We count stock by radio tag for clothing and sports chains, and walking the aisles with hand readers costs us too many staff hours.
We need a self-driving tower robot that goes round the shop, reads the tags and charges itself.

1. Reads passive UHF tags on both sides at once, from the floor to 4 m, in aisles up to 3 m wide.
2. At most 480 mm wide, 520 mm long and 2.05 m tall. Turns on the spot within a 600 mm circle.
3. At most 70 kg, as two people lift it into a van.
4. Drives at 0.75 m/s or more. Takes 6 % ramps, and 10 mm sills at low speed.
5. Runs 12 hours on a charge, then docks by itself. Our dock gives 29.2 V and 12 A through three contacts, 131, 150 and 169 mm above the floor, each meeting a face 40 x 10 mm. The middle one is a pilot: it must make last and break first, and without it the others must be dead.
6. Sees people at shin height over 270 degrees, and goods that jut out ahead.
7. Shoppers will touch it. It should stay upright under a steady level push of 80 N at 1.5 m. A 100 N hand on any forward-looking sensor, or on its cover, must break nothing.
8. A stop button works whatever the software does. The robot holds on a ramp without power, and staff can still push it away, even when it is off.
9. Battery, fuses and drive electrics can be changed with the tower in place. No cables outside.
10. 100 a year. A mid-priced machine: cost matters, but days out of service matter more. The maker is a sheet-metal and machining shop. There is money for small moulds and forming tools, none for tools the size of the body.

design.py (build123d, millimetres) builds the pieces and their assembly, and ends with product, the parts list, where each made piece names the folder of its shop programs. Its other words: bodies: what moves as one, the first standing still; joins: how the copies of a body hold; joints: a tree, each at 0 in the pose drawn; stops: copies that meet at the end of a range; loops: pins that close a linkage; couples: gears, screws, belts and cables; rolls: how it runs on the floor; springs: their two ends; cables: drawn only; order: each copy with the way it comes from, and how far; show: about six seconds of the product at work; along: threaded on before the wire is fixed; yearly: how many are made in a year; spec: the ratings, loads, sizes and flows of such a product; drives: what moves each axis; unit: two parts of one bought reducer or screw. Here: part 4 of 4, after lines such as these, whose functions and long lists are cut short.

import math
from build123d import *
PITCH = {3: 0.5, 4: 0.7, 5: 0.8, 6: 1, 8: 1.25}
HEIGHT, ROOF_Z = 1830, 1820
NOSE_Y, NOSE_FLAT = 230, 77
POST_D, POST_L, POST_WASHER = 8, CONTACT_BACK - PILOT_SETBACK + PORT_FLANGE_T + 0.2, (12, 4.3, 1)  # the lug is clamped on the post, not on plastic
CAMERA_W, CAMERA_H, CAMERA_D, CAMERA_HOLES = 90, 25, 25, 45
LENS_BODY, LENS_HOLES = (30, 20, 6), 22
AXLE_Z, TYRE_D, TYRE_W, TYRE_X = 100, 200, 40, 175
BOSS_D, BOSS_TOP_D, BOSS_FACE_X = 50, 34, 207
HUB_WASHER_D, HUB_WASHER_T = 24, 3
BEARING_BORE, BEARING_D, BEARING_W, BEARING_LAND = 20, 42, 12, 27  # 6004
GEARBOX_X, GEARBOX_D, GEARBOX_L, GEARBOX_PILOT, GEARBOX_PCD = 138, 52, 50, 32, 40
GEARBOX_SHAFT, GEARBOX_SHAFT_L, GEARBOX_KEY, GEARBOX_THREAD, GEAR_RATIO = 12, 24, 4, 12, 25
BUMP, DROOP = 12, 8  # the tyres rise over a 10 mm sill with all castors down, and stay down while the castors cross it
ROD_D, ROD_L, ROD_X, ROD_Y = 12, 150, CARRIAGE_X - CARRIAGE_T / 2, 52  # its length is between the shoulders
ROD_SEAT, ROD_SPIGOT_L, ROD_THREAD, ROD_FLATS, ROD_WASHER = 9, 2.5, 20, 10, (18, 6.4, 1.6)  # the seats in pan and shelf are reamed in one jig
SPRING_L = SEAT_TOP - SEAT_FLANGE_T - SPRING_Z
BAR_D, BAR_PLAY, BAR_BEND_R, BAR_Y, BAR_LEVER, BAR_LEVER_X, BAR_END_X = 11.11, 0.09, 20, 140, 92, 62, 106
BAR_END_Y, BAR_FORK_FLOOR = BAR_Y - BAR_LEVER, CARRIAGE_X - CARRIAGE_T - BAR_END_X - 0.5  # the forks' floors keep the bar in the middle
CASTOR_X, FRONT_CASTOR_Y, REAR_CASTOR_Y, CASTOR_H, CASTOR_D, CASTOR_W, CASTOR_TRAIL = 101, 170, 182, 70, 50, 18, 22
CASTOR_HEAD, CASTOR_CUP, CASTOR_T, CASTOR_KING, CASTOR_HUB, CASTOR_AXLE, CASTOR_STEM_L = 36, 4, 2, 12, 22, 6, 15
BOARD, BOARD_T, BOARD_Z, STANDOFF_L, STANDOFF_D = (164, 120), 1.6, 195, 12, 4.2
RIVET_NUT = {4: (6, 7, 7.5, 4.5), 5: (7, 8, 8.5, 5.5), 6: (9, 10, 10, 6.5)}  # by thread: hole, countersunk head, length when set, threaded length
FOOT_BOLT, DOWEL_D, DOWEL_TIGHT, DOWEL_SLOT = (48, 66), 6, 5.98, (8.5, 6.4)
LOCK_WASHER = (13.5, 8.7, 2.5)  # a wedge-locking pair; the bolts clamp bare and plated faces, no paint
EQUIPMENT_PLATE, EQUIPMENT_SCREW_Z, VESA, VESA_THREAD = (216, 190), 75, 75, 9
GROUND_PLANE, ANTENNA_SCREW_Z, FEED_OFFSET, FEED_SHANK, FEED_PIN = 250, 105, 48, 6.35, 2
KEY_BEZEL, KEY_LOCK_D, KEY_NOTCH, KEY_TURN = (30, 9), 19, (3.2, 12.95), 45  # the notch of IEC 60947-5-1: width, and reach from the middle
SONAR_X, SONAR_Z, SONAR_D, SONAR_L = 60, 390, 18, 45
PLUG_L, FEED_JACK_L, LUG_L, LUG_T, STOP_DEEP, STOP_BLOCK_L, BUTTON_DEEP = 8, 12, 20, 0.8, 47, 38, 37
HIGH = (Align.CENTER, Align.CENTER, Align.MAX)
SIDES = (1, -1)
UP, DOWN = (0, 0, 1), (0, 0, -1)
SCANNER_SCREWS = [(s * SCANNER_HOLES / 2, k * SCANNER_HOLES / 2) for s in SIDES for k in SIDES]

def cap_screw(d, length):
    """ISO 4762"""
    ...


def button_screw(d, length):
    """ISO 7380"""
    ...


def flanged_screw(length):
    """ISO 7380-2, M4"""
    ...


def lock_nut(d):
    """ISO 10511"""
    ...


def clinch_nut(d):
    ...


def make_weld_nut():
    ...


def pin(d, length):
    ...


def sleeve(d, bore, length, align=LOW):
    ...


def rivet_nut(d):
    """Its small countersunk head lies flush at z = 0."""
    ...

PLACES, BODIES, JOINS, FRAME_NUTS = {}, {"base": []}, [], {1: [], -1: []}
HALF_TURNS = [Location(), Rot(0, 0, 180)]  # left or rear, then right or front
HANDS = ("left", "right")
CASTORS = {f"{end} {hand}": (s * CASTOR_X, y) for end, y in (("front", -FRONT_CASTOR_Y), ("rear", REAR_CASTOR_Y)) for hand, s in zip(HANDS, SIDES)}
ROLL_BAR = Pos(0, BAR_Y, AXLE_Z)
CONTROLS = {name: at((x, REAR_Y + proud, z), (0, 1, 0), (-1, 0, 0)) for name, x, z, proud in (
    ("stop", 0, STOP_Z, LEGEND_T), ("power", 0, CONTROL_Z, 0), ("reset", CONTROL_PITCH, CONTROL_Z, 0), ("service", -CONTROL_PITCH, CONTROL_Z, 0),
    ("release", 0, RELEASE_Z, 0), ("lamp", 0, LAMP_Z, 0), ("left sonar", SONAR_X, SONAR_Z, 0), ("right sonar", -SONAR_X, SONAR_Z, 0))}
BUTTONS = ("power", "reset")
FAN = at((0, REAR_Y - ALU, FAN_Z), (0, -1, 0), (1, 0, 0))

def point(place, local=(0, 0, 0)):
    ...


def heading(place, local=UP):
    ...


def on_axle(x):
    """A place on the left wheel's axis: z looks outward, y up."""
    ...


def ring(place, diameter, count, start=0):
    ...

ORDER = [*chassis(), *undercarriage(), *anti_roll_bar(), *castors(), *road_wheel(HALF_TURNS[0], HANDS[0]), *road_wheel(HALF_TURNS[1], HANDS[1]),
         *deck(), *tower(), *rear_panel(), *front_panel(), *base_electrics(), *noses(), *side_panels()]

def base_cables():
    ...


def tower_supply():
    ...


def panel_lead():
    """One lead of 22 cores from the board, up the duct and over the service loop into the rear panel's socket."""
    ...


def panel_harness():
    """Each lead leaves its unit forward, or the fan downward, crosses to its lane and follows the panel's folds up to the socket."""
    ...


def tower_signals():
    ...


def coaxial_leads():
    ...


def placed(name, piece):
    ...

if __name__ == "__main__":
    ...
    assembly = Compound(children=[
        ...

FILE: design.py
        *placed("Bearing outer ring", sleeve(BEARING_D, BEARING_LAND + 0.4, BEARING_W)),  # Bearing outer ring
        *placed("Button screw M3x6", button_screw(3, 6)),  # Button screw M3x6
        *placed("Button screw M3x8", button_screw(3, 8)),  # Button screw M3x8
        *placed("Button screw M4x8", button_screw(4, 8)),  # Button screw M4x8
        *placed("Button screw M4x10", button_screw(4, 10)),  # Button screw M4x10
        *placed("Button screw M4x12", button_screw(4, 12)),  # Button screw M4x12
        *placed("Button screw M5x10", button_screw(5, 10)),  # Button screw M5x10
        *placed("Button screw M5x16", button_screw(5, 16)),  # Button screw M5x16
        *placed("Button screw M6x16", button_screw(6, 16)),  # Button screw M6x16
        *placed("Button screw M6x20", button_screw(6, 20)),  # Button screw M6x20
        *placed("Flanged screw M4x10", flanged_screw(10)),  # Flanged screw M4x10
        *placed("Flanged screw M4x12", flanged_screw(12)),  # Flanged screw M4x12
        *placed("Cap screw M5x16", cap_screw(5, 16)),  # Cap screw M5x16
        *placed("Cap screw M5x20", cap_screw(5, 20)),  # Cap screw M5x20
        *placed("Cap screw M5x30", cap_screw(5, 30)),  # Cap screw M5x30
        *placed("Cap screw M5x60", cap_screw(5, 60)),  # Cap screw M5x60
        *placed("Cap screw M8x25", cap_screw(8, 25)),  # Cap screw M8x25
        *placed("Lock nut M4", lock_nut(4)),  # Lock nut M4
        *placed("Lock nut M10", lock_nut(10)),  # Lock nut M10
        *placed("Clinch nut M4", clinch_nut(4)),  # Clinch nut M4
        *placed("Clinch nut M5", clinch_nut(5)),  # Clinch nut M5
        *placed("Weld nut M8", make_weld_nut()),  # Weld nut M8
        *placed("Rivet nut M4", rivet_nut(4)),  # Rivet nut M4
        *placed("Rivet nut M5", rivet_nut(5)),  # Rivet nut M5
        *placed("Rivet nut M6", rivet_nut(6)),  # Rivet nut M6
        *placed("Post washer", sleeve(*POST_WASHER)),  # Post washer
        *placed("Rod washer", sleeve(*ROD_WASHER)),  # Rod washer
        *placed("Lock washer M8", sleeve(*LOCK_WASHER)),  # Lock washer M8
        *placed("Stud M4x10", pin(4, 10)),  # Stud M4x10
        *placed("Stud M4x15", pin(4, 15)),  # Stud M4x15
        *placed("Stud M4x35", pin(4, 35)),  # Stud M4x35
        *placed("Dowel", pin(DOWEL_D, 10)),  # Dowel
        *placed("Standoff M3x12", sleeve(STANDOFF_D, 3, STANDOFF_L)),  # Standoff M3x12
        *placed("Insert M3x4", sleeve(4, 3, 4, HIGH)),  # Insert M3x4
    ])


def made(material, finish, *names, **more):
    return {name: {"folder": name.lower().replace(" ", "_").replace("-", "_"), "material": material, "finish": finish, **more} for name in names}


def unit(bought, material, finish, grams, *threads, **more):
    return {"bought": bought, "material": material, "finish": finish, "grams": grams, **({"threads": list(threads)} if threads else {}), **more}


def thread(d, z0, z1, x=0, y=0, male=False, pitch=None):
    return {"male": male, "d": d, "pitch": pitch or PITCH[d], "from": [x, y, z0], "to": [x, y, z1]}


def button(title):
    bought = "panel push button 19 mm, momentary, flush, 5 A"
    return {
        f"{title} button body": unit(bought, "stainless steel 304", "stainless steel", 21.6, thread(19, 0, -16, male=True, pitch=1)),
        f"{title} button cap": unit(bought, "stainless steel 304", "stainless steel", 3.6),
        f"{title} button nut": unit(bought, "nickel brass", "nickel", 4.2, thread(19, -2, -5, pitch=1)),
    }


def joint(name, kind, on, moves, place, way=UP, **more):
    return {"name": name, "type": kind, "on": on, "moves": moves, "at": [round(v, 2) for v in place.position], "axis": heading(place, way), **more}


def wheel_joints(turn, hand):
    axle, left = turn * on_axle(TYRE_X), heading(turn, (1, 0, 0))[0]
    return [
        joint(f"{hand} springing", "slide", "base", f"{hand} carriage", turn * Pos(ROD_X, 0, AXLE_Z), range=[-DROOP, BUMP]),
        joint(f"{hand} wheel", "hinge", f"{hand} carriage", f"{hand} wheel", axle, (0, 0, left)),
        joint(f"{hand} rotor", "hinge", f"{hand} carriage", f"{hand} rotor", turn * on_axle(GEARBOX_X - GEARBOX_L), (0, 0, left)),
    ]


def castor_joints(name, x, y):
    return [
        joint(f"{name} swivel", "hinge", "base", f"{name} fork", Pos(x, y, CASTOR_H)),
        joint(f"{name} castor", "hinge", f"{name} fork", f"{name} castor", Pos(x, y + CASTOR_TRAIL, CASTOR_D / 2), (1, 0, 0)),
    ]


# The weight, 615 N, stands 2 behind the wheels' axis and 528 high: 357 N on the tyres and 258 N on the castors.
# Forward and backward alike, the castors lift at 40 N m and the tower goes over at 74 or more. Sideways the anti-roll bar holds it within a degree up to 79.
# The brakes give 75 N at the floor, twice the pull of a 6 % ramp, and no castor lifts when they close.
# Top speed is 0.84 m/s, at which a batten under the castors doesn't overturn it. The controller ramps at 0.5 m/s2, takes sills at 0.3 m/s and backs at 0.15.
GEAR_MOTOR = "brushless planetary gear motor 24 V 70 W 2000 rpm, gearbox 25:1, spring brake 0.15 N m 4 W, encoder 1024 lines"
CASTOR = "swivel castor, stem or bolt hole 50 x 18, M10 x 15, 40 kg"
KEY_SWITCH = "key switch 22 mm, two positions, spring return, 2 NO, 6 A"
STOP_BUTTON = "emergency stop button 22 mm, 40 mm head, twist release, 2 NC"
AXIAL_FAN = "axial fan 80 x 80 x 25, 12 V 2.4 W, 64 m3/h"
LAMP = "panel indicator lamp 22 mm, LED, 12 V DC, amber"
SONAR = "ultrasonic sensor M18 x 1, 0.1 to 1.5 m, 10 to 30 V 0.5 W, analogue output"
SMA_JACK = "SMA bulkhead jack with long pin, 50 ohm"
RJ45_SOCKET = "RJ45 panel socket, M22"
VESA_THREADS = [thread(4, 0, VESA_THREAD, s * VESA / 2, k * VESA / 2) for s in SIDES for k in SIDES]
SHEET_ALU, STEEL, BAR_STEEL = "aluminium 5052-H32", "mild steel S235", "structural steel S355"

product = {
    "name": "RFID inventory robot",
    "yearly": 100,
    "pieces": {
        **made("ABS V0", "white plastic", "Side panel"),
        **made("ABS", "white plastic", "Camera pod", "Pod boss", "Patch spacer"),
        **made("PC-ABS V0", "black plastic", "Port block"),
        **made("PETG", "white paint", "Scanner hood"),
        **made(SHEET_ALU, "white paint", "Front panel", "Rear panel", "Front nose", "Rear nose", "Deck", "Neck wall", "Tower floor"),
        **made(SHEET_ALU, "aluminium", "Tyre ring", "Bulkhead", "Equipment plate", "Scanner bracket", "Camera bracket", "Camera stay", "Socket bracket", "Ground plane"),
        **made(STEEL, "black paint", "Chassis half", "Front chassis half", "Castor rib", "Chassis cheek", "Electronics shelf", "Battery claw", "Belly pan", "Battery strap"),
        **made(BAR_STEEL, "zinc steel", "Anti-roll bar"),
        **made(STEEL, "zinc steel", "Neck bracket"),
        **made("aluminium 6061-T6", "aluminium", "Wheel", "Bearing housing", "Carriage"),
        **made("aluminium 6063-T6", "aluminium", "Upright"),
        **made("steel C45", "blackened steel", "Axle"),
        **made("free-cutting steel 11SMnPb30", "blackened steel", "Axle spacer", "Hub washer"),
        **made("spring steel", "spring steel", "Wheel spring"),
        **made("acetal (POM)", "black plastic", "Spring seat", "Bar block", "Bar fork"),
        **made("copper", "copper", "Charge contact", "Main patch", "Upper patch"),
        **made("rubber", "black rubber", "Lower buffer", "Upper buffer", "Cable comb"),
        **made("foam", "black rubber", "Battery pad"),
        **made("FR4", "green", "Power board"),
        "Tyre": unit("solid tyre 200 x 40 for a split rim 142", "rubber", "black rubber", 560),
        "Gearbox housing": unit(GEAR_MOTOR, "steel", "blackened steel", 420, *[thread(5, 0, -GEARBOX_THREAD, p.position.X, p.position.Y) for p in ring(Location(), GEARBOX_PCD, 4)]),
        "Gearbox output": unit(GEAR_MOTOR, "steel", "steel", 280),
        "Motor stator": unit(GEAR_MOTOR, "steel", "black paint", 430),
        "Motor rotor": unit(GEAR_MOTOR, "steel", "steel", 170),
        "Brake body": unit(GEAR_MOTOR, "steel", "zinc steel", 190),
        "Brake disc": unit(GEAR_MOTOR, "steel", "steel", 25),
        "Encoder housing": unit(GEAR_MOTOR, "PC", "black plastic", 20),
        "Encoder disc": unit(GEAR_MOTOR, "stainless steel 304", "stainless steel", 5),
        "Guide rod": unit("hardened shaft 12 h6 x 155, both ends stepped to 9 x 2.5 and tapped M6, with spanner flats and a groove for DIN 6799", "bearing steel", "ground steel", 126,
                          thread(6, -ROD_SPIGOT_L, ROD_THREAD - ROD_SPIGOT_L), thread(6, ROD_L + ROD_SPIGOT_L, ROD_L + ROD_SPIGOT_L - ROD_THREAD)),
        "Ball bush": unit("linear ball bush 12 x 21 x 57, long, 657 N", "bearing steel", "ground steel", 80),
        "Bearing inner ring": {"bought": "BEARING 6004"},
        "Bearing outer ring": {"bought": "BEARING 6004"},
        "Circlip": unit("bore circlip DIN 472 42 x 1.75, groove 44.5 x 1.85", "spring steel", "blackened spring steel", 5.4, flexible=True),
        "Rod clip": {"bought": "DIN6799 10"},
        "Wheel key": unit("parallel key DIN6885 A 5 x 5 x 12, steel C45", "steel C45", "steel", 2.1),
        "Castor head": unit(CASTOR, "zinc steel", "zinc steel", 37, thread(10, 0, CASTOR_STEM_L, male=True, pitch=1.5)),
        "Castor fork": unit(CASTOR, "zinc steel", "zinc steel", 57),
        "Castor wheel": unit(CASTOR, "rubber", "black rubber", 32),
        "Battery pack": unit("LiFePO4 battery pack 25.6 V 50 Ah 50 A, with protection board, thermistor and coulomb counter on CAN", "ABS", "dark grey plastic", 10400),
        "Servo drive": unit("CAN servo drive 18 to 48 V, 10 A rated, 20 A peak, with two-channel STO, quick-stop and encoder inputs", "aluminium", "dark grey paint", 160),
        "Safety relay": unit("two-channel safety relay 17 to 30 V 2.5 W, supervised reset, one instant and two delayed contacts, delay adjustable to 3 s, with screw lugs", "pa6", "yellow plastic", 210),
        "Computer": unit("fanless industrial computer 9 to 36 V 25 W, CAN and Wi-Fi 802.11ac, VESA 75", "aluminium", "dark grey paint", 1100, *VESA_THREADS),
        "Wi-Fi aerial": unit("flat Wi-Fi aerial 2.4 and 5 GHz for mounting on metal, SMA", "ABS", "black plastic", 40),
        "Ethernet switch": unit("five-port Ethernet switch 12 V 3 W, VESA 75", "steel", "dark grey paint", 320, *VESA_THREADS),
        "RFID reader": unit("four-port UHF RFID reader 12 V 14 W, 32.5 dBm, VESA 75", "aluminium", "grey paint", 750, *VESA_THREADS),
        "USB hub": unit("powered USB 3 hub 5 V 2 A, flanged", "aluminium", "black paint", 70),
        "Scanner": unit("laser scanner 270 degrees 10 m, 12 V 3 W, Ethernet", "PC", "black plastic", 130, *[thread(3, 0, -6, x, y) for x, y in SCANNER_SCREWS]),
        "Depth camera": unit("stereo depth camera 90 x 25 x 25, USB 5 V 3.5 W", "aluminium", "black paint", 72, *[thread(3, -CAMERA_D, 5 - CAMERA_D, s * CAMERA_HOLES / 2) for s in SIDES]),
        "Colour camera": unit("colour camera module, lens barrel 10, USB 5 V 1 W", "PC", "black plastic", 12, *[thread(3, 0, 5, s * LENS_HOLES / 2) for s in SIDES]),
        "Feed jack": unit(SMA_JACK, "brass", "gold", 3.5, thread(FEED_SHANK, 0, -FEED_JACK_L, male=True, pitch=0.706)),
        "Feed jack nut": unit(SMA_JACK, "brass", "gold", 0.4, thread(FEED_SHANK, -2, -4, pitch=0.706)),
        "Fan frame": unit(AXIAL_FAN, "pbt, glass-filled", "black plastic", 43.5),
        "Fan rotor": unit(AXIAL_FAN, "pbt, glass-filled", "dark grey plastic", 30),
        "Stop body": unit(STOP_BUTTON, "pa6", "black plastic", 14, thread(22, -13, -0.5, male=True, pitch=1.5)),
        "Stop head": unit(STOP_BUTTON, "pa6", "red plastic", 14),
        "Stop nut": unit(STOP_BUTTON, "pa6", "grey plastic", 4, thread(22, -2, -8, pitch=1.5)),
        "Stop contacts": unit(STOP_BUTTON, "pa6", "grey plastic", 28),
        "Stop legend": unit("yellow legend disc 60 for a 22 mm button", "PC", "yellow plastic", 1.5),
        **button("Power"),
        **button("Reset"),
        "Key switch body": unit(KEY_SWITCH, "pa6", "black plastic", 12, thread(22, -13, -2, male=True, pitch=1.5)),
        "Key switch lock": unit(KEY_SWITCH, "nickel brass", "nickel", 17),
        "Key switch nut": unit(KEY_SWITCH, "pa6", "grey plastic", 4, thread(22, -2, -8, pitch=1.5)),
        "Key switch contacts": unit(KEY_SWITCH, "pa6", "grey plastic", 28),
        "Lamp body": unit(LAMP, "nickel brass", "nickel", 47.9, thread(22, 0, -28, male=True, pitch=1)),
        "Lamp lens": unit(LAMP, "PC", "orange plastic", 0.9),
        "Lamp nut": unit(LAMP, "nickel brass", "nickel", 4.1, thread(22, -2, -5, pitch=1)),
        "Sonar": unit(SONAR, "pbt, glass-filled", "black plastic", 22, thread(SONAR_D, 0, 8 - SONAR_L, male=True, pitch=1)),
        "Sonar nut": unit(SONAR, "pbt, glass-filled", "black plastic", 1.5, thread(SONAR_D, -2, -6, pitch=1)),
        "Service socket": unit(RJ45_SOCKET, "pa6", "black plastic", 16, thread(22, 0, -14, male=True, pitch=1.5)),
        "Service socket nut": unit(RJ45_SOCKET, "pa6", "black plastic", 2, thread(22, -2, -6, pitch=1.5)),
        "Panel socket": unit("keyed latching connector, 22 ways at 3 mm, 5 A, with snap-in ears for a 2 mm panel", "PA6", "black plastic", 7),
        "Cable clip": unit("self-adhesive nylon cable clip 24 x 14 with a snap gate", "PA6", "white plastic", 1.2),
        "Ring terminal": unit("crimp ring lug M4, 2.5 mm2, raised barrel", "copper, tinned", "tin", 0.8),
        "Post washer": unit("large washer ISO7093 M4, 12 x 1, brass", "brass", "brass", 0.8),
        "Rod washer": unit("large washer ISO7093 M6, 18 x 1.6, zinc steel", "zinc steel", "zinc steel", 2.8),
        "Lock washer M8": unit("wedge-locking washer pair M8, 8.7 x 13.5 x 2.5, DIN 25201", "zinc steel", "zinc steel", 1.5),
        "Window trim": unit("rubber edge trim for a 3 mm panel, cut to 245", "rubber", "black rubber", 3),
        "Edge trim": unit("rubber edge trim for a 4.8 mm panel, cut to 270", "rubber", "black rubber", 4),
        "Grommet": unit("nylon snap grommet for a 20 mm hole, bore 17, 3 mm panel", "PA6", "black plastic", 0.9, flexible=True),
        **{name: {"bought": name.replace(kind, standard)} for name in PLACES for kind, standard in (
            ("Cap screw", "ISO4762"), ("Lock nut", "ISO10511"), ("Standoff", "STANDOFF"), ("Insert", "INSERT")) if name.startswith(kind)},
        **{name: {"bought": name.replace("Button screw", "ISO7380"), "finish": "stainless steel"} for name in PLACES if name.startswith("Button screw")},
        **{f"Flanged screw M4x{length}": unit(f"flanged button head screw M4 x {length}, ISO 7380-2, A2", "stainless steel 304", "stainless steel", grams,
                                             thread(4, 0, -length, male=True)) for length, grams in ((10, 1.5), (12, 1.7))},
        **{f"Stud M4x{length}": {"bought": f"STUD M4x{length}", "finish": "white paint"} for length in (10, 15)},  # flush in rear panel and nose, and coated with them
        "Stud M4x35": {"bought": "STUD M4x35"},
        **{f"Clinch nut M{d}": {"bought": f"CLINCH M{d}"} for d in (4, 5)},
        "Weld nut M8": unit("hexagon weld nut DIN 929 M8", "mild steel", "black paint", 5.3, thread(8, 5.6, -0.9)),
        **{f"Rivet nut M{d}": unit(f"blind rivet nut M{d}, small countersunk head, sheet 0.5-3, steel", "zinc steel", "zinc steel", grams,
                                  thread(d, RIVET_NUT[d][3] - RIVET_NUT[d][2], -RIVET_NUT[d][2])) for d, grams in ((4, 1.1), (5, 1.6), (6, 3.4))},
        "Dowel": {"bought": "ISO2338 6x10"},
        "Fan screw": {"bought": "TAPPING 4.8x9.5"},
    },
    "bodies": BODIES,
    # The screws of wheels, drive units, guide rods and neck brackets are set with thread-locker, which is not listed as a join
    "joins": JOINS,
    "joints": [
        *[j for turn, hand in zip(HALF_TURNS, HANDS) for j in wheel_joints(turn, hand)],
        *[j for name, (x, y) in CASTORS.items() for j in castor_joints(name, x, y)],
        joint("roll bar", "hinge", "base", "roll bar", ROLL_BAR, (-1, 0, 0), range=[round(math.degrees(math.asin(rise / BAR_LEVER)), 2) for rise in (-DROOP, BUMP)]),
        joint("fan", "hinge", "base", "fan rotor", FAN),
        joint("stop", "slide", "base", "stop head", CONTROLS["stop"], DOWN, range=[0, 5]),
        *[joint(name, "slide", "base", f"{name} button", CONTROLS[name], DOWN, range=[0, 2.5]) for name in BUTTONS],
        joint("release", "hinge", "base", "release lock", CONTROLS["release"], DOWN, range=[0, KEY_TURN]),
    ],
    "loops": [{"between": [f"{hand} carriage", "roll bar"], "type": "slot", "at": [s * (BAR_END_X - 6), BAR_END_Y, AXLE_Z], "axis": [1, 0, 0], "along": [0, 1, 0]}
              for hand, s in zip(HANDS, SIDES)],
    # The stop head latches, and the buttons and the key spring back, inside their bought units. The wheels droop where the floor falls away or the castors climb.
    "stops": [{"joint": f"{hand} springing", "at": rise, "between": [f"Carriage-{n}", f"{end} buffer-{2 * n}"]}
              for n, hand in enumerate(HANDS, 1) for rise, end in ((BUMP, "Upper"), (-DROOP, "Lower"))],

    "springs": [{"copy": copy, "from": [f"{hand} carriage", list(point(place))], "to": ["base", list(point(place, (0, 0, SPRING_L)))]}
                for n, place in enumerate(PLACES["Wheel spring"]) for copy, hand in [(f"Wheel spring-{n + 1}", HANDS[n // 2])]],
    "couples": [{"follows": f"{hand} rotor", "drive": f"{hand} wheel", "ratio": GEAR_RATIO, "between": [f"Motor rotor-{n}", f"Gearbox output-{n}"], "unit": True}
                for n, hand in enumerate(HANDS, 1)],
    "drives": [{"joint": f"{hand} wheel", "by": [f"Motor stator-{n}", f"Motor rotor-{n}"], "rated": 6, "peak": 12, "speed": 480, "brake": True}
               for n, hand in enumerate(HANDS, 1)],
    "rolls": {"along": [0, -1, 0], "wheels": [*[[f"{hand} wheel", f"Tyre-{n}"] for n, hand in enumerate(HANDS, 1)],
                                              *[[f"{name} castor", f"Castor wheel-{n}"] for n, name in enumerate(CASTORS, 1)]]},
    # Battery rail, 25.6 V (20 to 29.2): one pack on an 8 mm lead and the 25 A fuse F1. Its grey CAN lead reports charge, current and temperature.
    # Equipment rail, 25.6 V, 3.3 A, 5 A fuse F4: through the main relay K1. It feeds only wide-range inputs: the computer (1 A, with a CAN lead),
    #   the safety relay and the four converters. The power button closes K1, and the controller then holds it. At the next press, or at a tenth
    #   of the charge, the controller shuts the computer down and lets K1 go: nothing more is drawn, and that tenth is left for the brake release.
    # Drive rail, 25.6 V, 7 A rated, 14 A peak (each drive is set to draw 7 A at most), 15 A fuse F2: K3 charges the drives through 10 ohms,
    #   then the 30 A relay K2 closes. Each servo drive (10 A, 20 A peak; red supply lead; grey lead with CAN, quick stop and both STO channels)
    #   feeds its motor (3.6 A, 7.2 A peak; orange lead) and its encoder and Hall sensors (5 V; grey lead).
    # Stop: both channels of the stop button and the reset button go to the safety relay (yellow lead), which latches and watches them.
    #   Its instant contact starts the drives' quick stop, at 0.5 m/s2 into the battery. After 1.8 s its two delayed contacts open, whatever the
    #   controller does: each takes away one STO channel, the first also the coils of K2 and K3, the second the brakes' supply.
    # Brakes, 24 V, 0.17 A each (grey leads from the board, not from the drives): the controller lifts them, then holds them at half the voltage.
    #   While the key switch is held its two contacts, one in each lead, lift them from the battery by the 2 A fuse F5, also when the robot is stopped
    #   or switched off. One stuck contact can't defeat a stop, and the controller senses each. The first also drops K2 and K3, whatever the controller does.
    # 12 V, three 2 A converters: one for each reader (1.2 A); one for scanner and Ethernet switch (0.25 A each), fan (0.2 A), both rear sonars,
    #   the status lamp and the board's buzzer. Blue leads join the switch to scanner, readers, computer and service socket.
    # 5 V, 2 A converter: USB hub, which feeds the three cameras (1.6 A); 3.3 V from it for the controller and the inertial sensor.
    # Charge port, 29.2 V, 12 A, 15 A fuse F3: plus, pilot and minus. The bars are dead until the dock feeds the pilot, which closes the relay K4.
    #   The controller opens K4 before it backs off, and gives an alarm if the plus bar is then still live.
    # Rear panel: one grey lead of 22 cores (0.35 A at most) reaches its socket; its own leads go on to stop, key, buttons, lamp, sonars and fan.
    # Each reader feeds the four antennas of one side by its own coaxial leads, and the computer its two aerials.
    "cables": [*base_cables(), *tower_supply(), panel_lead(), *panel_harness(), *tower_signals(), *coaxial_leads()],
    "order": ORDER,
    "show": [
        {"move": {"roll": 900, "fan": 1440}, "seconds": 2.6},
        {"move": {"left springing": BUMP}, "seconds": 0.4},
        {"move": {"left springing": 0}, "seconds": 0.4},
        {"move": {f"{name} swivel": round(math.degrees(math.atan2(y, x))) for name, (x, y) in CASTORS.items()}, "seconds": 0.6},
        {"move": {"left wheel": 160, "right wheel": -160}, "seconds": 1.8},
    ],
    "spec": {
        "size": [2 * (BOSS_FACE_X + HUB_WASHER_T + 3), 2 * NOSE_Y, HEIGHT],
        "grams": 60000,
        # Equipment 71 W, converters 3, relays 4, brakes 2, drives 3, traction 11: 94 W, from nine tenths of 1280 Wh.
        "volts": 25.6, "watts": 94, "run_hours": 12,
        "loads": [{"on": "Scanner hood-1", "newtons": 100, "way": list(DOWN)},  # a shopper's hand
                  *[{"on": copy, "newtons": 100, "way": [0, 1, 0]} for copy in ("Scanner-1", "Depth camera-1")]],
    },
}
